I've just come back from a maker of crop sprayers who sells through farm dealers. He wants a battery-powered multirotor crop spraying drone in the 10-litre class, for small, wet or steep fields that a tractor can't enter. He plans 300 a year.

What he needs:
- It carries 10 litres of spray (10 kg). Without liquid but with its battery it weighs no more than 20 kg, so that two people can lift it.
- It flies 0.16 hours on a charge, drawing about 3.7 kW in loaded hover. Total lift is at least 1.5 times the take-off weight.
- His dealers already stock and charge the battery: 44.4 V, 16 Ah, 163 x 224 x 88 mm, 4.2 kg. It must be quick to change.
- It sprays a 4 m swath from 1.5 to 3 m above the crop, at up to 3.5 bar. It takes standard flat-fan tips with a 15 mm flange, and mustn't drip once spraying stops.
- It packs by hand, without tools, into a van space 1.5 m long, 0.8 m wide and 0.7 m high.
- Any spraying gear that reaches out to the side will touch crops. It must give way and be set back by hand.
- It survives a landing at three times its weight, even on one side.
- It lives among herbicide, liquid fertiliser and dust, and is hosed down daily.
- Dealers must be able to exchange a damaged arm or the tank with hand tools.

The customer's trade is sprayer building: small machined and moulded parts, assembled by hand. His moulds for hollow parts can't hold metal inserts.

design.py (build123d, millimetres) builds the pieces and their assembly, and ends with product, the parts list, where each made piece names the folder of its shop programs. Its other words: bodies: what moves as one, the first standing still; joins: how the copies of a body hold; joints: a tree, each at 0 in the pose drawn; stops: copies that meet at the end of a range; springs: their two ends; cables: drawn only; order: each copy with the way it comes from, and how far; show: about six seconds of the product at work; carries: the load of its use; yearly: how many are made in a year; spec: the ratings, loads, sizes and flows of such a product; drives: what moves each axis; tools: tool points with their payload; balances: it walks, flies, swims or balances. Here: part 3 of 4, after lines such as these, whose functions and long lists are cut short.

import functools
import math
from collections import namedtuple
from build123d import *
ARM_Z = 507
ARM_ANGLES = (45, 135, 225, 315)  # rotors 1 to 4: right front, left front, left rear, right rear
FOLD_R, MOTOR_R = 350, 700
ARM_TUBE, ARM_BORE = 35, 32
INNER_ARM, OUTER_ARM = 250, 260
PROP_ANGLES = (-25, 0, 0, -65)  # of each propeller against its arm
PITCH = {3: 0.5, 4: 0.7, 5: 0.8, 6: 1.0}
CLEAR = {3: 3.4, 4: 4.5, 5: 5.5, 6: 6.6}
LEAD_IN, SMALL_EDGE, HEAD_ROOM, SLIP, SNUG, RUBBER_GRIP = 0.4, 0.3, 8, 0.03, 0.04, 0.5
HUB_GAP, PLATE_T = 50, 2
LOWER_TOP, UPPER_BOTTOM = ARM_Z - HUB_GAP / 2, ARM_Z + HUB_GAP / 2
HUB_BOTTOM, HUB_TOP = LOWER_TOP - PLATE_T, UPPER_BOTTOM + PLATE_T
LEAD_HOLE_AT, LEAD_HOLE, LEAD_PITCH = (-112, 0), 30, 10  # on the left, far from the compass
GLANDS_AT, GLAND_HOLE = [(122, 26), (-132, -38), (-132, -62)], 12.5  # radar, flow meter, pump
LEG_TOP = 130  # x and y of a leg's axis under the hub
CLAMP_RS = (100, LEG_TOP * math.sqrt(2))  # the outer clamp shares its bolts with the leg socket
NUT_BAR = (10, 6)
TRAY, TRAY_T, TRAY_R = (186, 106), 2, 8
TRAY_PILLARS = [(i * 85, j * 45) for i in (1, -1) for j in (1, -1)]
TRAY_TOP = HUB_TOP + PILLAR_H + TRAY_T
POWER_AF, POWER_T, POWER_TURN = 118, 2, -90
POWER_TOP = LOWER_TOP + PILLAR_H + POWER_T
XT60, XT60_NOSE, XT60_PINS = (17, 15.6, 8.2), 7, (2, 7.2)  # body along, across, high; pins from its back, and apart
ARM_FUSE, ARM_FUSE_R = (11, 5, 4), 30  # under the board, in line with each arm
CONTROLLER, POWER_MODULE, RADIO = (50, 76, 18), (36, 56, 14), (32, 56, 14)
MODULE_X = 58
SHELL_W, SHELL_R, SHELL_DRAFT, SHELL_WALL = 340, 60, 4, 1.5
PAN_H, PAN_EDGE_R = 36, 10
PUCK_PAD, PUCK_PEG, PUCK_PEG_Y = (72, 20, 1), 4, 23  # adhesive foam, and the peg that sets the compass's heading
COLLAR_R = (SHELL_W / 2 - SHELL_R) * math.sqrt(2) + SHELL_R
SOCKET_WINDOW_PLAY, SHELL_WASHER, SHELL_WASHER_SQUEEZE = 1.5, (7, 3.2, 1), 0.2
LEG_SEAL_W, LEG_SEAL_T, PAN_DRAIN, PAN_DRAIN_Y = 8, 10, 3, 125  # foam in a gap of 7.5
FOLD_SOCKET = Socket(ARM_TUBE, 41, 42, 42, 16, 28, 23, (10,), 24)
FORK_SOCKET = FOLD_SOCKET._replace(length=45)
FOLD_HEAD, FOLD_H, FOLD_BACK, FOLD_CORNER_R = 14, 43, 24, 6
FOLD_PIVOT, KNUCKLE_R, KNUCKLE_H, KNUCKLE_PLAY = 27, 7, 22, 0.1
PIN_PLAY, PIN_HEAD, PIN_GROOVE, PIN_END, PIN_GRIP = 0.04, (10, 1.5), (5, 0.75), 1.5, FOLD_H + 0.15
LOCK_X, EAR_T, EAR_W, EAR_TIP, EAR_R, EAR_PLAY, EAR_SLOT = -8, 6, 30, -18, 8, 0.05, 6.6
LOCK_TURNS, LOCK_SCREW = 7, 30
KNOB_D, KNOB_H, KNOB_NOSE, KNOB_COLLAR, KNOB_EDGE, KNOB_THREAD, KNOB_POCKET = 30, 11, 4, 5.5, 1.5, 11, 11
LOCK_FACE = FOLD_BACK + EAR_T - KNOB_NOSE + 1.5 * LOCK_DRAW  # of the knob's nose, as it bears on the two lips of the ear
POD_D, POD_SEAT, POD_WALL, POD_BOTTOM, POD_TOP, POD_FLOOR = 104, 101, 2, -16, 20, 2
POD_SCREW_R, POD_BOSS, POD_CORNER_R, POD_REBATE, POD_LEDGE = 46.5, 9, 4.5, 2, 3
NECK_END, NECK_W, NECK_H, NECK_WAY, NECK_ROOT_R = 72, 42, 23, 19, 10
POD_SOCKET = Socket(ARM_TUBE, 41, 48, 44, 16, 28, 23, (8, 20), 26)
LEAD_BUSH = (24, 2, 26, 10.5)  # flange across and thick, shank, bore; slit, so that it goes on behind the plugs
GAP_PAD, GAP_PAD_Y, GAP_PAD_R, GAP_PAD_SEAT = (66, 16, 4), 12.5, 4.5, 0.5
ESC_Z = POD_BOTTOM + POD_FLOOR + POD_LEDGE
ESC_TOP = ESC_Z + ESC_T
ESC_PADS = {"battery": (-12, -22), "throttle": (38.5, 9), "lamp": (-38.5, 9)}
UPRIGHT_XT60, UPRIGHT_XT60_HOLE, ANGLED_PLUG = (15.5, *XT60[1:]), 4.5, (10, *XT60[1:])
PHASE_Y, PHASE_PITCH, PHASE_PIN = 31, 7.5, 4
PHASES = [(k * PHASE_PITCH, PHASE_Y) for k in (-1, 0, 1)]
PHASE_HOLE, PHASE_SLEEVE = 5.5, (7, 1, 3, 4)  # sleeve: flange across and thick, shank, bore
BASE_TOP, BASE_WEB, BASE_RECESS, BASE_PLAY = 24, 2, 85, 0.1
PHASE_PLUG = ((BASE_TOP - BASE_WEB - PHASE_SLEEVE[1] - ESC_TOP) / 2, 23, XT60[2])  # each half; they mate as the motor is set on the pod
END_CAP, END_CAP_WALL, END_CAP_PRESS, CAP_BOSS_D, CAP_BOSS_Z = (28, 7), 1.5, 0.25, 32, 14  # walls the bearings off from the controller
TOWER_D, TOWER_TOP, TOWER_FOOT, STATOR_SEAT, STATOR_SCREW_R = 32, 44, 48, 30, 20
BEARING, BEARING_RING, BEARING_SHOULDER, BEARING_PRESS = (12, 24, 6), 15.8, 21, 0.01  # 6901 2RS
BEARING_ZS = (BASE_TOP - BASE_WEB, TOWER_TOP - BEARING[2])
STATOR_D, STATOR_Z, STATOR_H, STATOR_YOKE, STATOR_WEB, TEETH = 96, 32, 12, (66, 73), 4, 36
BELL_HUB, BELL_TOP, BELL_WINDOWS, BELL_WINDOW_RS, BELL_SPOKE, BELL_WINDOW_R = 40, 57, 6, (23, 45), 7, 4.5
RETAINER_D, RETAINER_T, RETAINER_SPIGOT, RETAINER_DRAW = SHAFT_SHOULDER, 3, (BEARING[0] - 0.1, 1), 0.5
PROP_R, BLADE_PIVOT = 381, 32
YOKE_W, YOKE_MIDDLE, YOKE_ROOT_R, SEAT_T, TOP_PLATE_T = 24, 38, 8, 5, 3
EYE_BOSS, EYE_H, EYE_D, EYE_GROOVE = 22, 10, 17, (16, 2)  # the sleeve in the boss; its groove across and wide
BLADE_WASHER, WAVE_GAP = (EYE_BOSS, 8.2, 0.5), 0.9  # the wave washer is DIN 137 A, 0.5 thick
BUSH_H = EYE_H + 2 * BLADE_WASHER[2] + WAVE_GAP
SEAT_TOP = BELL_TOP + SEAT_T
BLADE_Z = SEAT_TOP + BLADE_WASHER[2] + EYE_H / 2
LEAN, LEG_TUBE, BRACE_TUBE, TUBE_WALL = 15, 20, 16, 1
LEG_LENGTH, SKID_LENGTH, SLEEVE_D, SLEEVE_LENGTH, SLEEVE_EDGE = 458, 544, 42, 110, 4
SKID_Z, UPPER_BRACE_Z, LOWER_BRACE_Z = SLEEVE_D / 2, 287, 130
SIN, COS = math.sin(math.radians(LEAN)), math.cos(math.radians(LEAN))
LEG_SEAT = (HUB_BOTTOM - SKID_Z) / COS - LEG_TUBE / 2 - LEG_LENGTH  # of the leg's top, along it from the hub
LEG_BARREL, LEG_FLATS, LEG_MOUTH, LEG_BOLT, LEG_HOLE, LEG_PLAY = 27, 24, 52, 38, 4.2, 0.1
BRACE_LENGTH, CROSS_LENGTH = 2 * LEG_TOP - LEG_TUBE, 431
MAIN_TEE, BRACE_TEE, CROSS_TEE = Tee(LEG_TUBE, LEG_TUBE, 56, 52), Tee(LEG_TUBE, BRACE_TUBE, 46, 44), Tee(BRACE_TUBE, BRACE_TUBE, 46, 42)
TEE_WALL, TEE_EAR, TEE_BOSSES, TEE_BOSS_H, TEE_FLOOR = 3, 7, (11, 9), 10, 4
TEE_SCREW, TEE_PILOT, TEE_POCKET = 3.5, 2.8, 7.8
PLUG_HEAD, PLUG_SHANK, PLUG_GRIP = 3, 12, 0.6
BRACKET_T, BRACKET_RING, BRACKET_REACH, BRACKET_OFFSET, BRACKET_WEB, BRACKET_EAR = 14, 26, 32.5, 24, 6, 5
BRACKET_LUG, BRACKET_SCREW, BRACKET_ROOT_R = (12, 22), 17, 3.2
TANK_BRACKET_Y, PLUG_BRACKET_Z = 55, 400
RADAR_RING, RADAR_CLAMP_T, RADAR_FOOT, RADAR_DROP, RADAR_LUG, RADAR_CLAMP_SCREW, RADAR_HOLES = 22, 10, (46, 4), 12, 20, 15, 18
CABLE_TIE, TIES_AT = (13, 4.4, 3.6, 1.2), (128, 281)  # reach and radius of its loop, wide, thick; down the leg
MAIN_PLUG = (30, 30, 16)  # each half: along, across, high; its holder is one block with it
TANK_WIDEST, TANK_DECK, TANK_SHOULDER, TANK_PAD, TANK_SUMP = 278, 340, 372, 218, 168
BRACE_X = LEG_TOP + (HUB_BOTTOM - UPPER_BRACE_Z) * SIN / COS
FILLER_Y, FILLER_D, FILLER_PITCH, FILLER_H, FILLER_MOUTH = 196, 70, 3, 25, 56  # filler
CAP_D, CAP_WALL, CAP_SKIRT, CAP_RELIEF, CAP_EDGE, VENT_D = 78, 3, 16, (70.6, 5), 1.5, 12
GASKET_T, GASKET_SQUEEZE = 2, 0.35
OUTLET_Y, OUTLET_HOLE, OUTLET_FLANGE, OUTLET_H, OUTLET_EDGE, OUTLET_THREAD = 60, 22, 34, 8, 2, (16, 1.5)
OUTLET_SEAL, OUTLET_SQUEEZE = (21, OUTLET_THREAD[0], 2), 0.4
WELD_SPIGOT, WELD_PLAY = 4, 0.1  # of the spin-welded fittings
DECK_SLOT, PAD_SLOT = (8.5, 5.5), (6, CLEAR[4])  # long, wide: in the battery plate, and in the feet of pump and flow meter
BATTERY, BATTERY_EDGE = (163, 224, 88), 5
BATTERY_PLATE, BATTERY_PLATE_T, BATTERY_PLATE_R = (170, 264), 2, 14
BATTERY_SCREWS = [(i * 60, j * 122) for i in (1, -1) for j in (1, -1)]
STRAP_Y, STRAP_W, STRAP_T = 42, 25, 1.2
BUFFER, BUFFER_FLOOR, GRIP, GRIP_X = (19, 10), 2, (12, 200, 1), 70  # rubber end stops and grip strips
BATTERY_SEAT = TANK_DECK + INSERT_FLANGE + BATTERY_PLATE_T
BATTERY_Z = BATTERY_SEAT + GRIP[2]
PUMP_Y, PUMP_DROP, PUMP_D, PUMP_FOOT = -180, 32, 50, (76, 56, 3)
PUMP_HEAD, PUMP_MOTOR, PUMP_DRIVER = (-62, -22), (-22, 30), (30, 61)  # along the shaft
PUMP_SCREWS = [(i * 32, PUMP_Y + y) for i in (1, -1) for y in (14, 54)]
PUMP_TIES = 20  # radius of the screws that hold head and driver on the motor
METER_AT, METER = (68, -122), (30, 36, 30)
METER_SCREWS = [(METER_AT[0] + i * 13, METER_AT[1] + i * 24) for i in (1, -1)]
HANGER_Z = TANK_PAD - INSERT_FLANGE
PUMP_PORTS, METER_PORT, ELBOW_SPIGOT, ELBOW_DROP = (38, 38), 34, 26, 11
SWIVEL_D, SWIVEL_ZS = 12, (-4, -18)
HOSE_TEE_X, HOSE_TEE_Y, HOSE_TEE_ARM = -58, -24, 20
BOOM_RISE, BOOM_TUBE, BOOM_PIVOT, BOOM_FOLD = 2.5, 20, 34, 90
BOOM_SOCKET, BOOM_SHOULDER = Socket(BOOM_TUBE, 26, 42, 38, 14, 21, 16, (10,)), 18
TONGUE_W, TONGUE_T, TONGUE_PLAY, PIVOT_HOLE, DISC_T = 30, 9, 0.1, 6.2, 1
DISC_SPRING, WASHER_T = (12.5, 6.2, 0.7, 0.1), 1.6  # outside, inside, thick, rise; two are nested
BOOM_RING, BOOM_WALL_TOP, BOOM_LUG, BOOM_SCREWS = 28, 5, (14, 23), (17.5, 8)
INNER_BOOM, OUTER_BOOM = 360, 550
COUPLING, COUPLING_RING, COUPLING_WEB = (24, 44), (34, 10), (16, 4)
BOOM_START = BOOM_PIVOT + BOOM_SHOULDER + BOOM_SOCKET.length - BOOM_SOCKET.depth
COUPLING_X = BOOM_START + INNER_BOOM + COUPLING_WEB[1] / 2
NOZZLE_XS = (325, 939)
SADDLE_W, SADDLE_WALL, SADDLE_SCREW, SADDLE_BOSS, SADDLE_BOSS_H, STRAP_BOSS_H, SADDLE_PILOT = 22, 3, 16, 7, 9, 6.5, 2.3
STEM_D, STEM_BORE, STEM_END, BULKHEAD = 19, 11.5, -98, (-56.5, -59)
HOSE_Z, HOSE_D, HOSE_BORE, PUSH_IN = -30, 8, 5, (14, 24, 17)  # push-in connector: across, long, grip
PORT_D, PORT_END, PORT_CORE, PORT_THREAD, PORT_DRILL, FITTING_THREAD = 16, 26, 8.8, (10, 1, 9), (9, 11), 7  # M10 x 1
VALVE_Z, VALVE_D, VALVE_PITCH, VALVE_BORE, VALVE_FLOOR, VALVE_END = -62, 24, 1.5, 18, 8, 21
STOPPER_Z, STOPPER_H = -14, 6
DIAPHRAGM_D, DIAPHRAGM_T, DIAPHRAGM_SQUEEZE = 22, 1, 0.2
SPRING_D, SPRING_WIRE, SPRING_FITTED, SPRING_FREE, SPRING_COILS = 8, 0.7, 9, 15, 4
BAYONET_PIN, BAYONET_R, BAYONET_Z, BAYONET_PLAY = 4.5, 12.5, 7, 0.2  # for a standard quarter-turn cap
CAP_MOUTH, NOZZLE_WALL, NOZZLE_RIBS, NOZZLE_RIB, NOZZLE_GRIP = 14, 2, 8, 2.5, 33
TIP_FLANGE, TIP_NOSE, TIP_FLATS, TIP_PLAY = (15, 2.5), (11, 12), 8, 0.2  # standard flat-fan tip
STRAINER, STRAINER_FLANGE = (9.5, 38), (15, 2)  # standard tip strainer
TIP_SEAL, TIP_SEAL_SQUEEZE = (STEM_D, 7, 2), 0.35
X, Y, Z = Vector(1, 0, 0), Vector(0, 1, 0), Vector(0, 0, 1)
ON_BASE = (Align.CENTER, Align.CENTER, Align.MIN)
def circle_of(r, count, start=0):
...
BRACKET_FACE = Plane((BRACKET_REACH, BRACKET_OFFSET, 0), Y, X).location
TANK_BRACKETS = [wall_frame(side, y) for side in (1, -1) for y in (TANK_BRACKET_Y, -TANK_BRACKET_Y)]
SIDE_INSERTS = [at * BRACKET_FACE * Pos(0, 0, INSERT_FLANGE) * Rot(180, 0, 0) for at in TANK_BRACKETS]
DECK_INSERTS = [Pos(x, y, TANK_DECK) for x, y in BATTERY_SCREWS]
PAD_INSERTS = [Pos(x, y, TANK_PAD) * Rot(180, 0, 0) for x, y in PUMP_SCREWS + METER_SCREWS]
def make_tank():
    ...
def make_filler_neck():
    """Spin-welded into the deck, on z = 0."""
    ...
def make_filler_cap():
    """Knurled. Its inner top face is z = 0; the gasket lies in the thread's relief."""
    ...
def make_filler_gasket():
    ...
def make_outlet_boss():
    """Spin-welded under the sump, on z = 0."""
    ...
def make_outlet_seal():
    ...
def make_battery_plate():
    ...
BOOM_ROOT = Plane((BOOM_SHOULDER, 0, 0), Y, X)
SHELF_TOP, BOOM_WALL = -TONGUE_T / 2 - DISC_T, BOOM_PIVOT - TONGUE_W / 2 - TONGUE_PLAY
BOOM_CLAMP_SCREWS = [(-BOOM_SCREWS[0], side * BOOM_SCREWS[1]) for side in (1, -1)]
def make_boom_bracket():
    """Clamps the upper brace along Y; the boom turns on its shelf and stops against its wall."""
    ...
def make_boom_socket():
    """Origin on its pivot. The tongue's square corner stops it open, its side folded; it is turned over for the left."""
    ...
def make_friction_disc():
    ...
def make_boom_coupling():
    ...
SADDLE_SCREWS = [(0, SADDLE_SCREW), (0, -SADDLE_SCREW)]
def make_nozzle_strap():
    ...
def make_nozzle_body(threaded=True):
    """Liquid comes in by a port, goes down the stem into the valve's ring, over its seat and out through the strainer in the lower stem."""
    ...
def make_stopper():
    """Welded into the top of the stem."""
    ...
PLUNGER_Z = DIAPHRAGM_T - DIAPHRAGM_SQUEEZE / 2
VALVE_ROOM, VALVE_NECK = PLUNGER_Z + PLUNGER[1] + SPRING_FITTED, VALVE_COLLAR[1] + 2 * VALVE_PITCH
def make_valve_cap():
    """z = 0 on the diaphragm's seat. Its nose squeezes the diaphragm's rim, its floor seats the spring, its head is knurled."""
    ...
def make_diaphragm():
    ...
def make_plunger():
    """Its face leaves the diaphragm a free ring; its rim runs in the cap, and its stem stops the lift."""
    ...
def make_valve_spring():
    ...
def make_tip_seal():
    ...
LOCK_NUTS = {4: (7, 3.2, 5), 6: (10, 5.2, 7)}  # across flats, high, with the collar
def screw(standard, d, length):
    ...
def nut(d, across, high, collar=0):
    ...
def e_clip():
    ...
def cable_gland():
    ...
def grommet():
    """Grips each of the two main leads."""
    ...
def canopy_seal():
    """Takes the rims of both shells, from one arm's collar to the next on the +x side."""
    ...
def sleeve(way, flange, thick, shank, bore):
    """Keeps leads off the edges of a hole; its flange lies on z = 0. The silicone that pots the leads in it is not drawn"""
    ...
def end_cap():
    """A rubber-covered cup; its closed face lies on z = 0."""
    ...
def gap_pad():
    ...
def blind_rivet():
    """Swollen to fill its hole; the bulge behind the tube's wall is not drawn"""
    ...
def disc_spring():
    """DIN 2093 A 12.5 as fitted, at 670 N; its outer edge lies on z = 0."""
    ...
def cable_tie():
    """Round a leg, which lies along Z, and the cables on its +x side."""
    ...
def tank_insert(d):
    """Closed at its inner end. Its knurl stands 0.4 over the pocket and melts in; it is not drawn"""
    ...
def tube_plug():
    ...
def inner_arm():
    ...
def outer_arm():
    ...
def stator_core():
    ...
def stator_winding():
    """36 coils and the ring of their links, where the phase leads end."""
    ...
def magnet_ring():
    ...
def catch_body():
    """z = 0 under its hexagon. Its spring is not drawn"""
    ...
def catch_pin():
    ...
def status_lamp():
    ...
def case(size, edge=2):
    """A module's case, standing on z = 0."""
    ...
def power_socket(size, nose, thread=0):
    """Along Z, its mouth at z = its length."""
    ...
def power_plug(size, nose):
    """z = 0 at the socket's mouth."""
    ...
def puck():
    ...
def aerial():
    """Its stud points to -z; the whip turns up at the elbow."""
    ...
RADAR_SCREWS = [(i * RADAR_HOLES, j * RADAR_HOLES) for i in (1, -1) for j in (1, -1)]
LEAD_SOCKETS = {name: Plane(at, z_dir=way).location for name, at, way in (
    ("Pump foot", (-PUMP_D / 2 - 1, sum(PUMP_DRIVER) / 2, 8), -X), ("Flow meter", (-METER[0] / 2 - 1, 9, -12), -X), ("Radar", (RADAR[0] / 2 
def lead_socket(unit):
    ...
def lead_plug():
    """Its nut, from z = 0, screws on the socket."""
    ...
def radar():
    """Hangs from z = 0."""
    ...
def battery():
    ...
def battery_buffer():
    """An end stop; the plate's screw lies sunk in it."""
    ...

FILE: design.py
def grip_strip():
    with BuildPart() as part:
        Box(*GRIP, align=ON_BASE)
    return part.part


def strap():
    """Round the battery and its plate; z = 0 under the battery."""
    under = GRIP[2] + BATTERY_PLATE_T
    wide, high = BATTERY[0], BATTERY[2] + under
    with BuildPart() as part:
        with BuildSketch(Plane.XZ) as sketch:
            with Locations((0, high / 2 - under)):
                Rectangle(wide + 2 * STRAP_T, high + 2 * STRAP_T)
                Rectangle(wide, high, mode=Mode.SUBTRACT)
            fillet(sketch.vertices().group_by(Axis.Y)[-1], BATTERY_EDGE + STRAP_T)
            fillet([v for v in sketch.vertices() if abs(v.Y - BATTERY[2]) < 1e-3], BATTERY_EDGE)
        extrude(amount=STRAP_W / 2, both=True)
    return part.part


def hose_port(barb, at, along, length):
    """A barb with the nut that clamps its hose."""
    boss(barb, at, along, length)
    boss(barb + 6, Vector(at) + along * length, -along, 8)


PUMP_PORT_Y, PUMP_COVER = sum(PUMP_HEAD) / 2, 8
PUMP_ENDS = [(x, y, z, way) for y, way in zip(PUMP_MOTOR, (-1, 1)) for x, z in circle_of(PUMP_TIES, 4, 45)]


def pump_head():
    """Valve head with its ports; the shaft lies along Y."""
    with BuildPart() as part:
        with BuildSketch(Plane.XZ.offset(-PUMP_HEAD[1])):
            RectangleRounded(PUMP_D + 2, PUMP_D + 2, 18)
        extrude(amount=PUMP_HEAD[1] - PUMP_HEAD[0] - PUMP_COVER)
        boss(PUMP_D - 8, (0, PUMP_HEAD[0], 0), Y, PUMP_COVER)
        hose_port(10.5, (0, PUMP_PORT_Y, 0), X, PUMP_PORTS[0])
        hose_port(6.5, (0, PUMP_PORT_Y, 0), -X, PUMP_PORTS[1])
        boss(24, (0, PUMP_PORT_Y + 4, 0), -Z, 50)  # relief valve
        hole(26, (0, PUMP_HEAD[1], 0), -Y, 16)
        for x, y, z, _ in PUMP_ENDS[:4]:
            hole(CLEAR[3], (x, y, z), -Y, PUMP_HEAD[1] - PUMP_HEAD[0])
            hole(6.5, (x, PUMP_HEAD[0], z), Y, PUMP_COVER)
    return part.part


def pump_motor():
    with BuildPart() as part:
        boss(PUMP_D, (0, PUMP_MOTOR[0], 0), Y, PUMP_MOTOR[1] - PUMP_MOTOR[0])
        hole(29, (0, PUMP_MOTOR[0] + 8, 0), Y, PUMP_MOTOR[1] - PUMP_MOTOR[0] - 12)
        hole(8, (0, PUMP_MOTOR[0], 0), Y, PUMP_MOTOR[1] - PUMP_MOTOR[0])
        for x, y, z, way in PUMP_ENDS:
            hole(3, (x, y, z), Y * -way, 12)
    return part.part


def pump_foot():
    """The driver's case, with the plate that hangs the pump under the tank."""
    with BuildPart() as part:
        block((-PUMP_FOOT[0] / 2, PUMP_FOOT[0] / 2), (PUMP_DRIVER[1] - PUMP_FOOT[1], PUMP_DRIVER[1]), (PUMP_DROP - PUMP_FOOT[2], PUMP_DROP))
        with BuildSketch(Plane.XZ.offset(-PUMP_DRIVER[1])):
            with Locations((0, PUMP_DROP)):
                RectangleRounded(PUMP_D, PUMP_DROP + PUMP_D / 2, 10, align=(Align.CENTER, Align.MAX))
        extrude(amount=PUMP_DRIVER[1] - PUMP_DRIVER[0])
        lead_socket("Pump foot")
        for x, y, z, _ in PUMP_ENDS[4:]:
            hole(CLEAR[3], (x, y, z), Y, PUMP_DRIVER[1] - PUMP_DRIVER[0])
        extrude(Pos(0, -PUMP_Y, PUMP_DROP) * screw_slots(PUMP_SCREWS, PAD_SLOT), PUMP_FOOT[2], -Z, mode=Mode.SUBTRACT)
    return part.part


def pump_rotor():
    """Magnets, shaft and the eccentric that rocks the diaphragm."""
    with BuildPart() as part:
        boss(7.9, (0, PUMP_MOTOR[0] - 12, 0), Y, PUMP_MOTOR[1] - PUMP_MOTOR[0] + 11.5)
        boss(28, (0, PUMP_MOTOR[0] + 8.1, 0), Y, PUMP_MOTOR[1] - PUMP_MOTOR[0] - 12.2)
        boss(19, (0, PUMP_MOTOR[0] - 10, 1.5), Y, 7)
    return part.part


def flow_meter():
    """Hangs from z = 0; its ports lie along Y."""
    with BuildPart() as part:
        with BuildSketch():
            RectangleRounded(METER[0] + 6, 58, 4)
        extrude(amount=-3)
        with BuildSketch():
            RectangleRounded(*METER[:2], 8)
        extrude(amount=-METER[2] - 12)
        lead_socket("Flow meter")
        for way in (Y, -Y):
            hose_port(10.5, (0, 0, -PUMP_DROP), way, METER_PORT)
        extrude(Pos(-METER_AT[0], -METER_AT[1]) * screw_slots(METER_SCREWS, PAD_SLOT), 3, -Z, mode=Mode.SUBTRACT)
    return part.part


def outlet_nipple():
    """The fixed part of the swivel elbow; z = 0 under the boss, and the strainer stands in the sump."""
    top, bottom = SWIVEL_ZS
    with BuildPart() as part:
        extrude(hexagon(22), top)
        boss(OUTLET_THREAD[0], (0, 0, 0), Z, OUTLET_H + WELD_SPIGOT)
        boss(13, (0, 0, 0), Z, 36)
        boss(SWIVEL_D, (0, 0, 0), -Z, -bottom)
        boss(SWIVEL_D + 3, (0, 0, bottom), -Z, 1.5)
        hole(9, (0, 0, -16), Z, 50)
        hole(8, (-SWIVEL_D, 0, -ELBOW_DROP), X, 2 * SWIVEL_D)
        for z in (17, 23, 29):
            block((-7, 7), (-2, 2), (z - 2, z + 2), Mode.SUBTRACT)
    return part.part


def outlet_elbow():
    """Turns on the nipple between two O-rings, so that it is aimed after the seal is drawn tight; the spigot points to +x."""
    top, bottom = SWIVEL_ZS
    with BuildPart() as part:
        boss(SWIVEL_D + 8, (0, 0, bottom), Z, top - bottom)
        hose_port(10.5, (0, 0, -ELBOW_DROP), X, ELBOW_SPIGOT)
        hole(SWIVEL_D, (0, 0, bottom), Z, top - bottom)
        hole(SWIVEL_D + 4, (0, 0, -ELBOW_DROP - 4), Z, 8)
        hole(8, (0, 0, -ELBOW_DROP), X, ELBOW_SPIGOT)
    return part.part


def vent_plug():
    with BuildPart() as part:
        boss(VENT_D + 8, (0, 0, 0), Z, 4)
        chamfer(part.edges().group_by(Axis.Z)[-1], 1.5)
        boss(VENT_D + RUBBER_GRIP, (0, 0, 0), -Z, CAP_WALL)
        boss(VENT_D + 2, (0, 0, -CAP_WALL), -Z, 5, 20)  # barb
        hole(2, (0, 0, 4), -Z, 12)
    return part.part


def hose_tee():
    """Clips on the cross tube, which lies along X; the branch points to -y."""
    with BuildPart() as part:
        boss(BRACE_TUBE + 4, (-6, 0, 0), X, 12)
        block((-6, 6), (HOSE_TEE_Y, 0), (-3, 3))
        boss(PUSH_IN[0], (-HOSE_TEE_ARM, HOSE_TEE_Y, 0), X, 2 * HOSE_TEE_ARM)
        boss(PUSH_IN[0] - 0.5, (0, HOSE_TEE_Y, 0), -Y, HOSE_TEE_ARM)
        hole(BRACE_TUBE, (-6, 0, 0), X, 12)
        block((-6, 6), (0, BRACE_TUBE), (-7.6, 7.6), Mode.SUBTRACT)
        hole(HOSE_D, (-HOSE_TEE_ARM, HOSE_TEE_Y, 0), X, 2 * HOSE_TEE_ARM)
        hole(HOSE_D - SNUG, (0, HOSE_TEE_Y, 0), -Y, HOSE_TEE_ARM)
    return part.part


def push_in():
    """Screws into a port and seals on its face, z = 0, by a captive O-ring."""
    across, length, grip = PUSH_IN
    with BuildPart() as part:
        boss(across - 0.5, (0, 0, 0), Z, length)
        chamfer(part.edges().group_by(Axis.Z)[-1], 1.5)
        extrude(hexagon(across), length / 3)
        boss(PORT_THREAD[0], (0, 0, 0), -Z, FITTING_THREAD)
        hole(HOSE_D, (0, 0, length), -Z, grip)
        hole(HOSE_BORE, (0, 0, -FITTING_THREAD), Z, length)
    return part.part


def port_plug():
    with BuildPart() as part:
        extrude(hexagon(PUSH_IN[0]), 6)
        boss(PORT_THREAD[0], (0, 0, 0), -Z, FITTING_THREAD)
    return part.part


TIP_DROP = TIP_SEAL[2] - TIP_SEAL_SQUEEZE
CAP_LIP = -TIP_DROP - TIP_FLANGE[1]


def nozzle_cap():
    """z = 0 on the stem's end. A quarter turn draws it against the seal; its slot takes the tip's flats and so sets the fan.
    The cams and detents of its tracks are not drawn"""
    groove, reach = BAYONET_PIN + BAYONET_PLAY, math.hypot(BAYONET_R, BAYONET_PIN / 2) + BAYONET_PLAY
    low = BAYONET_Z + BAYONET_PIN / 2 - groove
    with BuildPart() as part:
        boss(STEM_D + 2 * NOZZLE_WALL + 1, (0, 0, CAP_MOUTH), -Z, CAP_MOUTH - CAP_LIP + NOZZLE_WALL)
        fillet(part.edges().group_by(Axis.Z)[0], 2)
        boss(2 * (reach + NOZZLE_WALL), (0, 0, low - NOZZLE_WALL), Z, CAP_MOUTH - low + NOZZLE_WALL)
        with BuildSketch(Plane.XY.offset(CAP_MOUTH)):
            with PolarLocations(NOZZLE_GRIP / 2 - 1.5 * NOZZLE_RIB, NOZZLE_RIBS):
                SlotOverall(3 * NOZZLE_RIB, NOZZLE_RIB)
        extrude(amount=-CAP_MOUTH - TIP_DROP)
        hole(STEM_D + BAYONET_PLAY, (0, 0, -TIP_DROP), Z, CAP_MOUTH + TIP_DROP)
        hole(TIP_FLANGE[0] + TIP_PLAY, (0, 0, CAP_LIP), Z, TIP_FLANGE[1])
        extrude(tip_section(TIP_PLAY), CAP_LIP - NOZZLE_WALL, mode=Mode.SUBTRACT)
        with BuildSketch(Plane.XY.offset(low)):  # the pins' two tracks, and their ways in
            with PolarLocations(0, 2):
                add(outline([(-groove / 2, -groove / 2), (reach, -groove / 2), (reach, reach), (-groove / 2, reach)]))
            Circle(reach, mode=Mode.INTERSECT)
        extrude(amount=groove, mode=Mode.SUBTRACT)
        block((-reach, reach), (-groove / 2, groove / 2), (low, CAP_MOUTH), Mode.SUBTRACT)
    return part.part


def tip_section(play=0):
    with BuildSketch() as sketch:
        Circle((TIP_NOSE[0] + play) / 2)
        Rectangle(TIP_FLANGE[0], TIP_FLATS + play, mode=Mode.INTERSECT)
    return sketch.sketch


def spray_tip():
    """z = 0 on its flange's sealing face; slot and flats lie along the boom."""
    with BuildPart() as part:
        boss(TIP_FLANGE[0], (0, 0, 0), -Z, TIP_FLANGE[1])
        extrude(tip_section(), -TIP_FLANGE[1] - TIP_NOSE[1])
        hole(5, (0, 0, 0), -Z, 9)
        hole(1, (0, 0, 0), -Z, 15)
        block((-8, 8), (-0.8, 0.8), (-15, -11.5), Mode.SUBTRACT)
    return part.part


def tip_strainer():
    """Its flange lies flush in the stem's end. The mesh is drawn as a plain wall"""
    with BuildPart() as part:
        boss(STRAINER_FLANGE[0], (0, 0, 0), Z, STRAINER_FLANGE[1])
        boss(STRAINER[0], (0, 0, 0), Z, STRAINER[1])
        hole(TIP_SEAL[1], (0, 0, 0), Z, STRAINER[1] - 1.5)
    return part.part


# ================================================================ where the copies lie
FLIP = Rot(180, 0, 0)
SIDES, CORNERS = (1, -1), ((1, 1), (-1, 1), (-1, -1), (1, -1))


def frame(origin, z_dir, x_dir=None):
    return Plane(origin=origin, x_dir=x_dir, z_dir=z_dir).location


def each(frames, *places):
    return [at * place for at in frames for place in places]


def on_level(points, z, turn=Location()):
    return [Pos(*tuple(point)[:2], z) * turn for point in points]


def leg_down(side):
    return Vector(side * SIN, 0, -COS)


def leg_point(side, end, z):
    return Vector(side * LEG_TOP, end * LEG_TOP, HUB_BOTTOM) + leg_down(side) * ((HUB_BOTTOM - z) / COS)


def tee_frame(centre, branch, outward):
    return frame(centre, outward, Vector(branch).cross(outward))


def leg_tees(z):
    return [tee_frame(leg_point(s, e, z), Y * -e, Vector(s * COS, 0, SIN)) for s, e in CORNERS]


ARMS = [Pos(0, 0, ARM_Z) * Rot(0, 0, angle) for angle in ARM_ANGLES]
FOLDS, MOTORS = each(ARMS, Pos(FOLD_R, 0, 0)), each(ARMS, Pos(MOTOR_R, 0, 0))
PROPS = [at * Rot(0, 0, angle) for at, angle in zip(MOTORS, PROP_ANGLES)]
BLADES = each(PROPS, *(Rot(0, 0, angle) * Pos(BLADE_PIVOT, 0, BLADE_Z) for angle in (0, 180)))
LOCKS = each(FOLDS, frame((LOCK_X, -LOCK_FACE, 0), -Y))
ALONG, OVER = frame((0, 0, 0), X, Y), Rot(0, 180, 0)
LEGS = [frame((s * LEG_TOP, e * LEG_TOP, HUB_BOTTOM), leg_down(s), Vector(0, 1, 0).cross(leg_down(s))) for s, e in CORNERS]
LEG_BOLTS = [frame(at.position + leg_down(s) * LEG_BOLT, Y * e) for at, (s, e) in zip(LEGS, CORNERS)]
SKID_X, LOWER_BRACE_X = (leg_point(1, 1, z).X for z in (SKID_Z, LOWER_BRACE_Z))
SKID_ENDS = [frame((s * SKID_X, e * SKID_LENGTH / 2, SKID_Z), Y * e) for s, e in CORNERS]
TEES = [(MAIN_TEE, [tee_frame(leg_point(s, e, SKID_Z), -leg_down(s), Vector(s * COS, 0, SIN)) for s, e in CORNERS] + leg_tees(UPPER_BRACE_Z)),
        (BRACE_TEE, leg_tees(LOWER_BRACE_Z)),
        (CROSS_TEE, [tee_frame((s * LOWER_BRACE_X, 0, LOWER_BRACE_Z), X * -s, -Z) for s in SIDES])]
PLUG_BRACKET = frame(leg_point(-1, -1, PLUG_BRACKET_Z), leg_down(-1), Vector(COS, 0, -SIN))
BRACKETS = [*TANK_BRACKETS, PLUG_BRACKET]
EAR_BACK = BRACKET_FACE * Pos(0, 0, -BRACKET_EAR) * FLIP
MAIN_SOCKET = PLUG_BRACKET * BRACKET_FACE
RADAR_CLAMPS = [frame((side * RADAR_HOLES, 0, LOWER_BRACE_Z), X, Y) for side in SIDES]
BOOMS = [Pos(s * BRACE_X, 0, UPPER_BRACE_Z) * Rot(0, 0, 90 - 90 * s) * Rot(0, -BOOM_RISE, 0) for s in SIDES]
BOOM_PIVOTS = each(BOOMS, Pos(BOOM_PIVOT, 0, 0))
BOOM_SOCKETS = [BOOM_PIVOTS[0], BOOM_PIVOTS[1] * FLIP]
NOZZLES = each(BOOMS, *(Pos(x, 0, 0) for x in NOZZLE_XS))
VALVES, STEM_ENDS = each(NOZZLES, frame((-VALVE_END, 0, VALVE_Z), -X)), each(NOZZLES, Pos(0, 0, STEM_END))
INLET, OUTLET = (frame((side * PORT_END, 0, HOSE_Z), X * side) for side in (-1, 1))
PUMP = Pos(0, PUMP_Y, HANGER_Z - PUMP_DROP)

ELBOW = Pos(0, OUTLET_Y, TANK_SUMP - OUTLET_H - OUTLET_SEAL[2] + OUTLET_SQUEEZE) * Rot(0, 0, -30)
FILLER = Pos(0, FILLER_Y, TANK_DECK)
CAP = FILLER * Pos(0, 0, FILLER_H + GASKET_T - GASKET_SQUEEZE)
SHELL, PAN_BOTTOM = Pos(0, 0, ARM_Z), ARM_Z - PAN_H
PUCK, AERIAL = SHELL * PUCK_SEAT.location, SHELL * AERIAL_SEAT.location
ARM_SOCKETS = each(ARMS, Pos(POWER_AF / 2 - XT60[0], 0, POWER_TOP + XT60[2] / 2 - ARM_Z) * ALONG)
PROP_TOP = SEAT_TOP + BUSH_H + TOP_PLATE_T
SHELL_SEATS = [seat for at, out in map(shell_screw, (-1, 1)) for seat in each(each([SHELL], *POSTS), frame(at + out * SHELL_WALL, out))]

AT = {
    # hub
    "Lower plate": [Pos(0, 0, HUB_BOTTOM)],
    "Upper plate": [Pos(0, 0, UPPER_BOTTOM)],
    "Shell post": each([SHELL], *POSTS),
    "Post screw": each(POSTS, Pos(0, 0, HUB_BOTTOM) * FLIP) + each(POSTS, Pos(0, 0, HUB_TOP)),
    "Arm clamp": [at * Pos(r, 0, 0) * frame((0, 0, 0), X, Y * way) for way in (-1, 1) for at in ARMS for r in CLAMP_RS],
    "Clamp bolt": on_level(clamp_bolts(CLAMP_RS[0]) + clamp_bolts(CLAMP_RS[1]), HUB_TOP),
    "Locating screw": on_level(LOCATING_SCREWS, HUB_TOP),
    "Nut bar": each(ARMS, Pos(CLAMP_RS[0], 0, HUB_BOTTOM - NUT_BAR[1] / 2 - ARM_Z) * Rot(0, 0, 90)),
    "Shear web": each(each([SHELL], *WEBS), frame((0, PLATE_T / 2, 0), -Y, X)),
    "Pillar": on_level(POWER_PILLARS, LOWER_TOP) + on_level(TRAY_PILLARS, HUB_TOP),
    "Pillar screw": on_level(POWER_PILLARS, HUB_BOTTOM, FLIP) + on_level(POWER_PILLARS, POWER_TOP)
                    + on_level(TRAY_PILLARS, UPPER_BOTTOM, FLIP) + on_level(TRAY_PILLARS, TRAY_TOP),
    "Power board": [Pos(0, 0, POWER_TOP - POWER_T) * Rot(0, 0, POWER_TURN)],
    "Arm socket": ARM_SOCKETS,
    "Arm plug": each(ARM_SOCKETS, Pos(0, 0, XT60[0])),
    "Arm fuse": each(ARMS, Pos(ARM_FUSE_R, 0, POWER_TOP - POWER_T - ARM_Z) * FLIP),
    "Tray": [Pos(0, 0, TRAY_TOP - TRAY_T)],
    "Flight controller": [Pos(0, 0, TRAY_TOP)],
    "Power module": [Pos(-MODULE_X, 0, TRAY_TOP)],
    "Radio": [Pos(MODULE_X, 0, TRAY_TOP)],
    "Belly pan": [SHELL],
    "Canopy": [SHELL],
    "Shell washer": each(SHELL_SEATS, Pos(0, 0, -SHELL_WASHER_SQUEEZE / 2)),
    "Shell screw": each(SHELL_SEATS, Pos(0, 0, SHELL_WASHER[2] - SHELL_WASHER_SQUEEZE)),
    "Canopy seal": [SHELL * Rot(0, 0, angle) for angle in range(0, 360, 90)],
    "Leg seal": each(ARMS, Pos(CLAMP_RS[1], 0, (HUB_BOTTOM + PAN_BOTTOM + SHELL_WALL - LEG_SEAL_T) / 2 - ARM_Z) * Rot(0, 0, 90)),
    "Receiver pad": [PUCK],
    "Satellite receiver": [PUCK * Pos(0, 0, PUCK_PAD[2])],
    "Grommet": [Pos(*LEAD_HOLE_AT, PAN_BOTTOM)],
    "Gland": on_level(GLANDS_AT, PAN_BOTTOM, FLIP),
    "Gland nut": on_level(GLANDS_AT, PAN_BOTTOM + SHELL_WALL),
    "Aerial": [AERIAL],
    "Aerial nut": [AERIAL * Pos(0, 0, -SHELL_WALL) * FLIP],
    # arms
    "Inner arm": each(ARMS, Pos(INNER_ARM_START, 0, 0) * ALONG),
    "Arm collar": each(ARMS, Pos(COLLAR_R, 0, 0) * ALONG),
    "Fold fork": FOLDS,
    "Fork screw": each(FOLDS, *socket_screws(FORK_ROOT, FORK_SOCKET)),
    "Fork rivet": each(FOLDS, socket_rivet(FORK_ROOT, FORK_SOCKET)),
    **{name: each(FOLDS, Pos(CATCH_AT + Z * FOLD_H / 2)) for name in ("Catch body", "Catch pin")},
    "Fold pin": each(FOLDS, Pos(0, FOLD_PIVOT, FOLD_H / 2)),
    "Pin clip": each(FOLDS, Pos(0, FOLD_PIVOT, FOLD_H / 2 - PIN_GRIP - 0.73) * Rot(0, 0, -90)),
    "Lock knob": LOCKS,
    "Lock screw": each(LOCKS, Pos(0, 0, KNOB_THREAD + LOCK_TURNS * PITCH[6])),
    "Fold knuckle": FOLDS,
    "Knuckle screw": each(FOLDS, *socket_screws(KNUCKLE_ROOT, FOLD_SOCKET)),
    "Knuckle rivet": each(FOLDS, socket_rivet(KNUCKLE_ROOT, FOLD_SOCKET)),
    "Outer arm": each(ARMS, Pos(OUTER_ARM_START, 0, 0) * ALONG),
    # motors
    "Motor pod": MOTORS,
    "Pod clamp screw": each(MOTORS, *socket_screws(POD_ROOT, POD_SOCKET)),
    "Pod rivet": each(MOTORS, socket_rivet(POD_ROOT, POD_SOCKET)),
    "Lead bush": each(MOTORS, POD_ROOT.location * Pos(0, 0, POD_SOCKET.length - POD_SOCKET.depth)),
    "Status lamp": each(MOTORS, frame((POD_D / 2, 0, 0), X)),
    "Gap pad": each(MOTORS, Pos(0, GAP_PAD_Y, ESC_Z - (POD_LEDGE + GAP_PAD_SEAT + GAP_PAD[2]) / 2)),
    "Speed controller": each(MOTORS, Pos(0, 0, ESC_Z)),
    "Controller screw": each(MOTORS, *on_level(ESC_SCREWS, ESC_TOP)),
    "Controller socket": each(MOTORS, Pos(*ESC_PADS["battery"], ESC_TOP)),
    "Controller plug": each(MOTORS, Pos(*ESC_PADS["battery"], ESC_TOP + UPRIGHT_XT60[0])),
    "Phase socket": each(MOTORS, Pos(0, PHASE_Y, ESC_TOP)),
    "Phase plug": each(MOTORS, Pos(0, PHASE_Y, ESC_TOP + PHASE_PLUG[0])),
    "Motor base": MOTORS,
    "Phase sleeve": each(MOTORS, *on_level(PHASES, BASE_TOP - BASE_WEB, FLIP)),
    "Motor screw": each(MOTORS, *on_level(POD_SCREWS, POD_BOTTOM, FLIP)),
    "Stator core": MOTORS,
    "Stator winding": MOTORS,
    "Stator screw": each(MOTORS, *on_level(STATOR_SCREWS, STATOR_SEAT + STATOR_WEB)),
    "Bearing outer": each(MOTORS, *(Pos(0, 0, z) for z in BEARING_ZS)),
    "Bearing inner": each(MOTORS, *(Pos(0, 0, z) for z in BEARING_ZS)),
    "Rotor shaft": PROPS,
    "Bearing spacer": each(PROPS, Pos(0, 0, BEARING_ZS[0] + BEARING[2])),
    "Retainer": each(PROPS, Pos(0, 0, BEARING_ZS[0])),
    "Retainer screw": each(PROPS, Pos(0, 0, BEARING_ZS[0] - RETAINER_T) * FLIP),
    "End cap": each(MOTORS, Pos(0, 0, CAP_BOSS_Z)),
    "Rotor bell": PROPS,
    "Magnet ring": PROPS,
    # propellers
    "Propeller seat": each(PROPS, Pos(0, 0, BELL_TOP)),
    "Seat screw": each(PROPS, *on_level(SEAT_SCREWS, SEAT_TOP - (COUNTERSINK - 2.24 * 4) / 2)),
    "Blade bush": each(PROPS, *on_level(BLADE_PIVOTS + POST_SCREWS, SEAT_TOP)),
    "Blade washer": each(BLADES, Pos(0, 0, -EYE_H / 2 - BLADE_WASHER[2]), Pos(0, 0, EYE_H / 2)),
    "Wave washer": each(BLADES, Pos(0, 0, EYE_H / 2 + BLADE_WASHER[2] + (WAVE_GAP - 0.5) / 2)),
    "Blade sleeve": BLADES,
    "Left blade": BLADES[0:2] + BLADES[4:6],
    "Right blade": BLADES[2:4] + BLADES[6:8],
    "Propeller plate": each(PROPS, Pos(0, 0, SEAT_TOP + BUSH_H)),
    "Propeller screw": each(PROPS, *on_level(POST_SCREWS, PROP_TOP)),
    "Blade screw": each(PROPS, *on_level(BLADE_PIVOTS, PROP_TOP)),
    # landing gear
    "Leg socket": [Pos(s * LEG_TOP, s * LEG_TOP, HUB_BOTTOM) * Rot(0, 0, 90 - 90 * s) for s in SIDES],
    "Mirrored leg socket": [Pos(s * LEG_TOP, -s * LEG_TOP, HUB_BOTTOM) * Rot(0, 0, 90 - 90 * s) for s in SIDES],
    "Leg": each(LEGS, Pos(0, 0, LEG_SEAT)),
    "Leg bolt": each(LEG_BOLTS, Pos(0, 0, LEG_FLATS / 2)),
    "Leg nut": each(LEG_BOLTS, Pos(0, 0, -LEG_FLATS / 2) * FLIP),
    "Cable tie": [LEGS[leg] * Pos(0, 0, TIES_AT[k]) for leg, k in ((0, 0), (0, 1), (2, 0))],
    "Skid": [frame((s * SKID_X, -SKID_LENGTH / 2, SKID_Z), Y, (s * COS, 0, SIN)) for s in SIDES],
    "Skid sleeve": each(SKID_ENDS, Pos(0, 0, PLUG_HEAD - SLEEVE_LENGTH)),
    "Tube plug": SKID_ENDS + each(BOOMS, Pos(COUPLING_X + COUPLING_WEB[1] / 2 + OUTER_BOOM, 0, 0) * ALONG),
    "Upper brace": [frame((s * BRACE_X, -BRACE_LENGTH / 2, UPPER_BRACE_Z), Y, (s * COS, 0, SIN)) for s in SIDES],
    "Lower brace": [frame((s * LOWER_BRACE_X, -BRACE_LENGTH / 2, LOWER_BRACE_Z), Y) for s in SIDES],
    "Cross tube": [frame((-CROSS_LENGTH / 2, 0, LOWER_BRACE_Z), X)],
    **{name: each(frames, Location(), OVER) for name, (t, frames) in zip(("Main tee", "Brace tee", "Cross tee"), TEES)},
    "Tee screw": [at * Pos(*tee_screws(t)[0], TEE_FLOOR) for t, frames in TEES for at in each(frames, Location(), OVER)],
    "Tube bracket": BRACKETS,
    "Bracket screw": each(BRACKETS, frame((-BRACKET_LUG[0] / 2, -BRACKET_SCREW, 0), -X)),
    "Ear screw": each(BRACKETS, EAR_BACK),
    "Main socket": [MAIN_SOCKET],
    "Main plug": [MAIN_SOCKET * Pos(0, 0, MAIN_PLUG[0])],
    "Radar clamp": RADAR_CLAMPS,
    "Radar clamp screw": each(RADAR_CLAMPS, frame((-BRACKET_LUG[0] / 2, RADAR_CLAMP_SCREW, 0), -X)),
    "Radar": [Pos(0, 0, LOWER_BRACE_Z - RADAR_DROP)],
    "Radar screw": on_level(RADAR_SCREWS, LOWER_BRACE_Z - RADAR_DROP + RADAR_FOOT[1]),
    "Hose tee": [Pos(HOSE_TEE_X, 0, LOWER_BRACE_Z)],
    # tank
    "Tank": [Location()],
    "Side insert": SIDE_INSERTS,
    "Insert": DECK_INSERTS + PAD_INSERTS,
    "Filler neck": [FILLER],
    "Filler gasket": [FILLER * Pos(0, 0, FILLER_H - GASKET_SQUEEZE / 2)],
    "Filler cap": [CAP],
    "Vent plug": [CAP * Pos(0, 0, CAP_WALL)],
    "Outlet boss": [Pos(0, OUTLET_Y, TANK_SUMP)],
    "Outlet seal": [ELBOW * Pos(0, 0, -OUTLET_SQUEEZE / 2)],
    "Outlet nipple": [ELBOW],
    "Outlet elbow": [ELBOW],
    "Battery plate": [Pos(0, 0, BATTERY_SEAT - BATTERY_PLATE_T)],
    "Grip strip": [Pos(side * GRIP_X, 0, BATTERY_SEAT) for side in SIDES],
    "Battery buffer": on_level(BATTERY_SCREWS, BATTERY_SEAT),
    "Tank screw": on_level(BATTERY_SCREWS, BATTERY_SEAT + BUFFER_FLOOR) + on_level(PUMP_SCREWS + METER_SCREWS, HANGER_Z - PUMP_FOOT[2], FLIP),
    "Battery": [Pos(0, 0, BATTERY_Z)],
    "Battery strap": [Pos(0, side * STRAP_Y, BATTERY_Z) for side in SIDES],
    **{name: [PUMP] for name in ("Pump head", "Pump motor", "Pump foot", "Pump rotor")},
    "Pump screw": [PUMP * frame((x, PUMP_DRIVER[1] if way > 0 else PUMP_HEAD[0] + PUMP_COVER, z), Y * way) for x, y, z, way in PUMP_ENDS],
    "Flow meter": [Pos(*METER_AT, HANGER_Z)],
    # booms
    "Boom bracket": BOOMS,
    "Boom clamp screw": each(BOOMS, *on_level(BOOM_CLAMP_SCREWS, BOOM_LUG[0] / 2)),
    "Friction disc": each(BOOM_PIVOTS, Pos(0, 0, SHELF_TOP)),
    "Boom washer": each(BOOM_PIVOTS, Pos(0, 0, TONGUE_T / 2)),
    "Boom bolt": each(BOOM_PIVOTS, Pos(0, 0, TONGUE_T / 2 + WASHER_T)),
    "Disc spring": each(BOOM_PIVOTS, *(Pos(0, 0, -BOOM_RING / 2 - k * DISC_SPRING[2]) * FLIP for k in range(2))),
    "Boom nut": each(BOOM_PIVOTS, Pos(0, 0, -BOOM_RING / 2 - 2 * DISC_SPRING[2] - DISC_SPRING[3]) * FLIP),
    "Boom socket": BOOM_SOCKETS,
    "Boom socket screw": each(BOOM_SOCKETS, *socket_screws(BOOM_ROOT, BOOM_SOCKET)),
    "Inner boom": each(BOOMS, Pos(BOOM_START, 0, 0) * ALONG),
    "Boom coupling": each(BOOMS, Pos(COUPLING_X, 0, 0) * ALONG),
    "Outer boom": each(BOOMS, Pos(COUPLING_X + COUPLING_WEB[1] / 2, 0, 0) * ALONG),
    # nozzles
    "Nozzle body": NOZZLES,
    "Stopper": each(NOZZLES, Pos(0, 0, STOPPER_Z)),
    "Nozzle strap": NOZZLES,
    "Strap screw": each(NOZZLES, *on_level(SADDLE_SCREWS, STRAP_BOSS_H)),
    "Diaphragm": each(VALVES, Pos(0, 0, -DIAPHRAGM_SQUEEZE / 2)),
    "Plunger": each(VALVES, Pos(0, 0, PLUNGER_Z)),
    "Valve spring": each(VALVES, Pos(0, 0, VALVE_ROOM - SPRING_FITTED)),
    "Valve cap": VALVES,
    "Tip strainer": STEM_ENDS,
    "Tip seal": each(STEM_ENDS, Pos(0, 0, TIP_SEAL_SQUEEZE / 2 - TIP_SEAL[2])),
    "Spray tip": each(STEM_ENDS, Pos(0, 0, -TIP_DROP)),
    "Nozzle cap": STEM_ENDS,
    "Hose union": each(NOZZLES, INLET) + each(NOZZLES[::2], OUTLET),
    "Hose cap": each(NOZZLES[1::2], OUTLET),
}
AT["Lead plug"] = [AT[unit][0] * at for unit, at in LEAD_SOCKETS.items()]


def copies(name, piece):
    return [at * piece for at in AT[name]]


if __name__ == "__main__":
    assembly = Compound(children=[
        *copies("Lower plate", make_lower_plate()),  # Lower plate
        *copies("Upper plate", make_upper_plate()),  # Upper plate
        *copies("Shell post", make_shell_post()),  # Shell post
        *copies("Post screw", screw("ISO7380", 3, 8)),  # Post screw
        *copies("Arm clamp", make_arm_clamp()),  # Arm clamp
        *copies("Clamp bolt", screw("ISO4762", 4, 60)),  # Clamp bolt
        *copies("Locating screw", screw("ISO7380", 4, 12)),  # Locating screw
        *copies("Nut bar", make_nut_bar()),  # Nut bar
        *copies("Shear web", make_shear_web()),  # Shear web
        *copies("Pillar", make_pillar()),  # Pillar
        *copies("Pillar screw", screw("ISO7380", 3, 8)),  # Pillar screw
        *copies("Power board", make_power_board()),  # Power board
        *copies("Arm socket", power_socket(XT60, XT60_NOSE)),  # Arm socket
        *copies("Arm plug", power_plug(XT60, XT60_NOSE)),  # Arm plug
        *copies("Arm fuse", case(ARM_FUSE, 0.5)),  # Arm fuse
        *copies("Tray", make_tray()),  # Tray
        *copies("Flight controller", case(CONTROLLER)),  # Flight controller
        *copies("Power module", case(POWER_MODULE)),  # Power module
        *copies("Radio", case(RADIO)),  # Radio
        *copies("Belly pan", make_belly_pan()),  # Belly pan
        *copies("Canopy", make_canopy()),  # Canopy
        *copies("Shell washer", ring(*SHELL_WASHER)),  # Shell washer
        *copies("Shell screw", screw("ISO7380", 3, 10)),  # Shell screw
        *copies("Canopy seal", canopy_seal()),  # Canopy seal
        *copies("Leg seal", make_leg_seal()),  # Leg seal
        *copies("Receiver pad", make_receiver_pad()),  # Receiver pad
        *copies("Satellite receiver", puck()),  # Satellite receiver
        *copies("Grommet", grommet()),  # Grommet
        *copies("Gland", cable_gland()),  # Gland
        *copies("Gland nut", nut(12, 18, 6)),  # Gland nut
        *copies("Aerial", aerial()),  # Aerial
        *copies("Aerial nut", nut(6, 10, 3)),  # Aerial nut
        *copies("Inner arm", inner_arm()),  # Inner arm
        *copies("Arm collar", make_arm_collar()),  # Arm collar
        *copies("Fold fork", make_fold_fork()),  # Fold fork
        *copies("Fork screw", screw("ISO4762", 4, 16)),  # Fork screw
        *copies("Fork rivet", blind_rivet()),  # Fork rivet
        *copies("Catch body", catch_body()),  # Catch body
        *copies("Catch pin", catch_pin()),  # Catch pin
        *copies("Fold pin", make_fold_pin()),  # Fold pin
        *copies("Pin clip", e_clip()),  # Pin clip
        *copies("Lock knob", make_lock_knob()),  # Lock knob
        *copies("Lock screw", screw("ISO7380", 6, LOCK_SCREW)),  # Lock screw
        *copies("Fold knuckle", make_fold_knuckle()),  # Fold knuckle
        *copies("Knuckle screw", screw("ISO4762", 4, 16)),  # Knuckle screw
        *copies("Knuckle rivet", blind_rivet()),  # Knuckle rivet
        *copies("Outer arm", outer_arm()),  # Outer arm
        *copies("Motor pod", make_motor_pod()),  # Motor pod
        *copies("Pod clamp screw", screw("ISO4762", 4, 16)),  # Pod clamp screw
        *copies("Pod rivet", blind_rivet()),  # Pod rivet
        *copies("Lead bush", sleeve(NECK_WAY, *LEAD_BUSH)),  # Lead bush
        *copies("Status lamp", status_lamp()),  # Status lamp
        *copies("Gap pad", gap_pad()),  # Gap pad
        *copies("Speed controller", make_speed_controller()),  # Speed controller
        *copies("Controller screw", screw("ISO7380", 3, 6)),  # Controller screw
        *copies("Controller socket", power_socket(UPRIGHT_XT60, XT60_NOSE)),  # Controller socket
        *copies("Controller plug", power_plug(ANGLED_PLUG, XT60_NOSE)),  # Controller plug
        *copies("Phase socket", power_socket(PHASE_PLUG, XT60_NOSE)),  # Phase socket
        *copies("Phase plug", power_plug(PHASE_PLUG, XT60_NOSE)),  # Phase plug
        *copies("Motor base", make_motor_base()),  # Motor base
        *copies("Phase sleeve", sleeve(PHASE_HOLE, *PHASE_SLEEVE)),  # Phase sleeve
        *copies("Motor screw", screw("ISO7380", 4, 40)),  # Motor screw
        *copies("Stator core", stator_core()),  # Stator core
        *copies("Stator winding", stator_winding()),  # Stator winding
        *copies("Stator screw", screw("ISO4762", 3, 10)),  # Stator screw
        *copies("Bearing outer", ring(BEARING[1], BEARING_RING + 0.2, BEARING[2])),  # Bearing outer
        *copies("Bearing inner", ring(BEARING_RING, BEARING[0], BEARING[2])),  # Bearing inner
        *copies("Rotor shaft", make_rotor_shaft()),  # Rotor shaft
        *copies("Bearing spacer", make_bearing_spacer()),  # Bearing spacer
        *copies("Retainer", make_retainer()),  # Retainer
        *copies("Retainer screw", screw("ISO7380", 5, 12)),  # Retainer screw
        *copies("End cap", end_cap()),  # End cap
        *copies("Rotor bell", make_rotor_bell()),  # Rotor bell
        *copies("Magnet ring", magnet_ring()),  # Magnet ring
        *copies("Propeller seat", make_propeller_seat()),  # Propeller seat
        *copies("Seat screw", screw("ISO10642", 4, 14)),  # Seat screw
        *copies("Blade bush", make_blade_bush()),  # Blade bush
        *copies("Blade washer", ring(*BLADE_WASHER)),  # Blade washer
        *copies("Wave washer", ring(16, 8.4, 0.5)),  # Wave washer
        *copies("Blade sleeve", make_blade_sleeve()),  # Blade sleeve
        *copies("Left blade", make_left_blade()),  # Left blade
        *copies("Right blade", make_right_blade()),  # Right blade
        *copies("Propeller plate", make_propeller_plate()),  # Propeller plate
        *copies("Propeller screw", screw("ISO7380", 4, 30)),  # Propeller screw
        *copies("Blade screw", screw("ISO7380", 5, 20)),  # Blade screw
        *copies("Leg socket", make_leg_socket()),  # Leg socket
        *copies("Mirrored leg socket", make_mirrored_leg_socket()),  # Mirrored leg socket
        *copies("Leg", make_leg()),  # Leg
        *copies("Leg bolt", screw("ISO4762", 4, 30)),  # Leg bolt
        *copies("Leg nut", nut(4, *LOCK_NUTS[4])),  # Leg nut
        *copies("Cable tie", cable_tie()),  # Cable tie
        *copies("Skid", make_skid()),  # Skid
        *copies("Skid sleeve", make_skid_sleeve()),  # Skid sleeve
        *copies("Tube plug", tube_plug()),  # Tube plug
        *copies("Upper brace", make_upper_brace()),  # Upper brace
        *copies("Lower brace", make_lower_brace()),  # Lower brace
        *copies("Cross tube", make_cross_tube()),  # Cross tube
        *copies("Main tee", make_main_tee()),  # Main tee
        *copies("Brace tee", make_brace_tee()),  # Brace tee
        *copies("Cross tee", make_cross_tee()),  # Cross tee
        *copies("Tee screw", screw("TAPPING", TEE_SCREW, 13)),  # Tee screw
        *copies("Tube bracket", make_tube_bracket()),  # Tube bracket
        *copies("Bracket screw", screw("ISO4762", 4, 12)),  # Bracket screw
        *copies("Ear screw", screw("ISO7380", 6, 16)),  # Ear screw
        *copies("Main socket", power_socket(MAIN_PLUG, 2 * XT60_NOSE, 6)),  # Main socket
        *copies("Main plug", power_plug(MAIN_PLUG, 2 * XT60_NOSE)),  # Main plug
        *copies("Radar clamp", make_radar_clamp()),  # Radar clamp
        *copies("Radar clamp screw", screw("ISO4762", 4, 12)),  # Radar clamp screw
        *copies("Radar", radar()),  # Radar
        *copies("Radar screw", screw("ISO7380", 3, 10)),  # Radar screw
        *copies("Hose tee", hose_tee()),  # Hose tee
        *copies("Tank", make_tank()),  # Tank
        *copies("Side insert", tank_insert(6)),  # Side insert
        *copies("Insert", tank_insert(4)),  # Insert
        *copies("Filler neck", make_filler_neck()),  # Filler neck
        *copies("Filler gasket", make_filler_gasket()),  # Filler gasket
        *copies("Filler cap", make_filler_cap()),  # Filler cap
        *copies("Vent plug", vent_plug()),  # Vent plug
        *copies("Outlet boss", make_outlet_boss()),  # Outlet boss
        *copies("Outlet seal", make_outlet_seal()),  # Outlet seal
        *copies("Outlet nipple", outlet_nipple()),  # Outlet nipple
        *copies("Outlet elbow", outlet_elbow()),  # Outlet elbow
        *copies("Battery plate", make_battery_plate()),  # Battery plate
        *copies("Grip strip", grip_strip()),  # Grip strip
        *copies("Battery buffer", battery_buffer()),  # Battery buffer
        *copies("Tank screw", screw("ISO7380", 4, 12)),  # Tank screw
        *copies("Battery", battery()),  # Battery
        *copies("Battery strap", strap()),  # Battery strap
        *copies("Pump head", pump_head()),  # Pump head
        *copies("Pump motor", pump_motor()),  # Pump motor
        *copies("Pump foot", pump_foot()),  # Pump foot
        *copies("Pump rotor", pump_rotor()),  # Pump rotor
        *copies("Pump screw", screw("ISO4762", 3, 40)),  # Pump screw
        *copies("Flow meter", flow_meter()),  # Flow meter
        *copies("Lead plug", lead_plug()),  # Lead plug
        *copies("Boom bracket", make_boom_bracket()),  # Boom bracket
        *copies("Boom clamp screw", screw("ISO4762", 4, 14)),  # Boom clamp screw
        *copies("Friction disc", make_friction_disc()),  # Friction disc
        *copies("Boom washer", ring(12, 6.4, WASHER_T)),  # Boom washer
        *copies("Boom bolt", screw("ISO4762", 6, 30)),  # Boom bolt
        *copies("Disc spring", disc_spring()),  # Disc spring

        *copies("Boom nut", nut(6, *LOCK_NUTS[6])),  # Boom nut
        *copies("Boom socket", make_boom_socket()),  # Boom socket
        *copies("Boom socket screw", screw("ISO4762", 4, 14)),  # Boom socket screw
        *copies("Inner boom", tube(BOOM_TUBE, INNER_BOOM)),  # Inner boom
        *copies("Boom coupling", make_boom_coupling()),  # Boom coupling
        *copies("Outer boom", tube(BOOM_TUBE, OUTER_BOOM)),  # Outer boom
        *copies("Nozzle body", make_nozzle_body()),  # Nozzle body
        *copies("Stopper", make_stopper()),  # Stopper
        *copies("Nozzle strap", make_nozzle_strap()),  # Nozzle strap
        *copies("Strap screw", screw("TAPPING", 2.9, 13)),  # Strap screw
        *copies("Diaphragm", make_diaphragm()),  # Diaphragm
        *copies("Plunger", make_plunger()),  # Plunger
        *copies("Valve spring", make_valve_spring()),  # Valve spring
        *copies("Valve cap", make_valve_cap()),  # Valve cap
        *copies("Tip strainer", tip_strainer()),  # Tip strainer
        *copies("Tip seal", make_tip_seal()),  # Tip seal
        *copies("Spray tip", spray_tip()),  # Spray tip
        *copies("Nozzle cap", nozzle_cap()),  # Nozzle cap
        *copies("Hose union", push_in()),  # Hose union
        *copies("Hose cap", port_plug()),  # Hose cap
    ])


# ================================================================ the product
def n(name, *numbers):
    """Copies by their numbers; all of them if none is given."""
    return [f"{name}-{k}" for k in numbers or range(1, len(AT[name]) + 1)]


def share(k, count, *names):
    """The copies of each piece that belong to the k-th of count equal assemblies, from 0."""
    return [copy for name in names for size in [len(AT[name]) // count] for copy in n(name)[k * size:(k + 1) * size]]


def place(copy):
    name, _, number = copy.rpartition("-")
    return AT[name][int(number) - 1]


def point(at, *xyz):
    return [round(v, 3) for v in (at * Pos(*xyz)).position]


def way(at, direction):
    return [round(v, 5) for v in (at * Pos(Vector(direction).normalized())).position - at.position]


def thread(male, d, pitch, start, end):
    return {"male": male, "d": d, "pitch": pitch, "from": list(start), "to": list(end)}


def tap(d, at, along, length):
    return thread(False, d, PITCH[d], Vector(at), Vector(at) + Vector(along) * length)


ALU, STRONG_ALU, STAINLESS, LAMINATE = "aluminium 6061-T6", "aluminium 7075-T6", "stainless steel 303", "phenolic laminate"
ANODISED, BLACK, WHITE, YELLOW = "black anodised", "black plastic", "white plastic", "#e9c75a plastic"
MADE = {
    (LAMINATE, BLACK): ["Tray", "Battery plate"],
    (ALU, ANODISED): ["Lower plate", "Upper plate", "Shear web", "Shell post", "Arm clamp", "Nut bar", "Pillar", "Fold fork", "Fold knuckle", "Lock knob",
                      "Motor pod", "Motor base", "Rotor bell", "Leg socket", "Mirrored leg socket", "Leg", "Skid",
                      "Upper brace", "Lower brace", "Cross tube", "Tube bracket", "Radar clamp", "Boom bracket", "Boom socket", "Boom coupling"],
    (STRONG_ALU, ANODISED): ["Propeller seat", "Propeller plate", "Blade sleeve"],
    (STAINLESS, "stainless steel"): ["Fold pin", "Rotor shaft", "Bearing spacer", "Retainer", "Blade bush"],
    ("stainless steel 304", "stainless steel"): ["Valve spring"],
    ("PA6-GF30", BLACK): ["Left blade", "Right blade", "Main tee", "Brace tee", "Cross tee"],
    ("ASA", WHITE): ["Canopy", "Belly pan"],
    ("HDPE", "#dde2dc plastic"): ["Tank", "Filler neck", "Outlet boss"],
    ("PP", BLACK): ["Filler cap", "Stopper"],
    ("PP-GF30", BLACK): ["Nozzle body", "Nozzle strap"],
    ("acetal (POM)", BLACK): ["Valve cap", "Plunger", "Friction disc"],
    ("rubber EPDM", "black rubber"): ["Arm collar", "Filler gasket"],
    ("rubber FKM", "black rubber"): ["Diaphragm", "Tip seal", "Outlet seal"],
    ("foam", "black foam"): ["Leg seal", "Receiver pad"],
    ("foam", "#e8281e foam"): ["Skid sleeve"],
    ("FR4", "black"): ["Power board"],
    ("FR4", "green"): ["Speed controller"],
}
STANDARD = {
    "ISO7380 M3x8": ["Post screw", "Pillar screw"],
    "ISO4762 M4x60": ["Clamp bolt"],
    "ISO7380 M3x10": ["Shell screw", "Radar screw"],
    "ISO4762 M4x16": ["Fork screw", "Knuckle screw", "Pod clamp screw"],
    f"ISO7380 M6x{LOCK_SCREW}": ["Lock screw"],
    "ISO7380 M3x6": ["Controller screw"],
    "ISO7380 M4x40": ["Motor screw"],
    "ISO4762 M3x10": ["Stator screw"],
    "ISO7380 M5x12": ["Retainer screw"],
    "ISO10642 M4x14": ["Seat screw"],
    "ISO7380 M4x30": ["Propeller screw"],
    "ISO7380 M5x20": ["Blade screw"],
    "ISO4762 M4x30": ["Leg bolt"],
    "ISO10511 M4": ["Leg nut"],
    "TAPPING 3.5x13": ["Tee screw"],
    "ISO4762 M4x12": ["Bracket screw", "Radar clamp screw"],
    "ISO7380 M6x16": ["Ear screw"],
    "ISO4762 M3x40": ["Pump screw"],
    "ISO7380 M4x12": ["Tank screw", "Locating screw"],
    "ISO4762 M4x14": ["Boom clamp screw", "Boom socket screw"],
    "ISO4762 M6x30": ["Boom bolt"],
    "ISO10511 M6": ["Boom nut"],
    "TAPPING 2.9x13": ["Strap screw"],
    "ISO4035 M6": ["Aerial nut"],
    "GLAND M12": ["Gland"],
    "ISO4035 M12x1.5": ["Gland nut"],
    "DIN6799 5": ["Pin clip"],
    "DIN137 M8": ["Wave washer"],
    "ISO7089 M6": ["Boom washer"],
    "BEARING 6901 2RS C3": ["Bearing outer", "Bearing inner"],
}
MOTOR, SMALL_MOTOR = "frameless outrunner motor 9612, 120 rpm/V, 44.4 V 2600 W", "brushless pump motor 48 V 60 W, IP67"
CATCH = "mini indexing plunger M8 x 0.75, pin 4, spring loaded, stainless"
UNITS = {  # name: as sold, material, finish, grams
    "Inner arm": (f"carbon fibre tube {ARM_TUBE} x {ARM_BORE} x {INNER_ARM}, drilled", "carbon fibre", "#26282c plastic", 61),
    "Outer arm": (f"carbon fibre tube {ARM_TUBE} x {ARM_BORE} x {OUTER_ARM}, drilled", "carbon fibre", "#26282c plastic", 64),
    "Inner boom": (f"carbon fibre tube 20 x 18 x {INNER_BOOM}", "carbon fibre", BLACK, 33),
    "Outer boom": (f"carbon fibre tube 20 x 18 x {OUTER_BOOM}", "carbon fibre", BLACK, 51),
    "Stator core": (MOTOR, "electrical steel", "steel", 185),
    "Stator winding": (MOTOR, "copper", "copper", 120),
    "Magnet ring": (MOTOR, "steel", "nickel", 105),
    "Pump head": ("diaphragm pump head 5 l/min, 3.5 bar, with relief valve", "PA6", BLACK, 90),
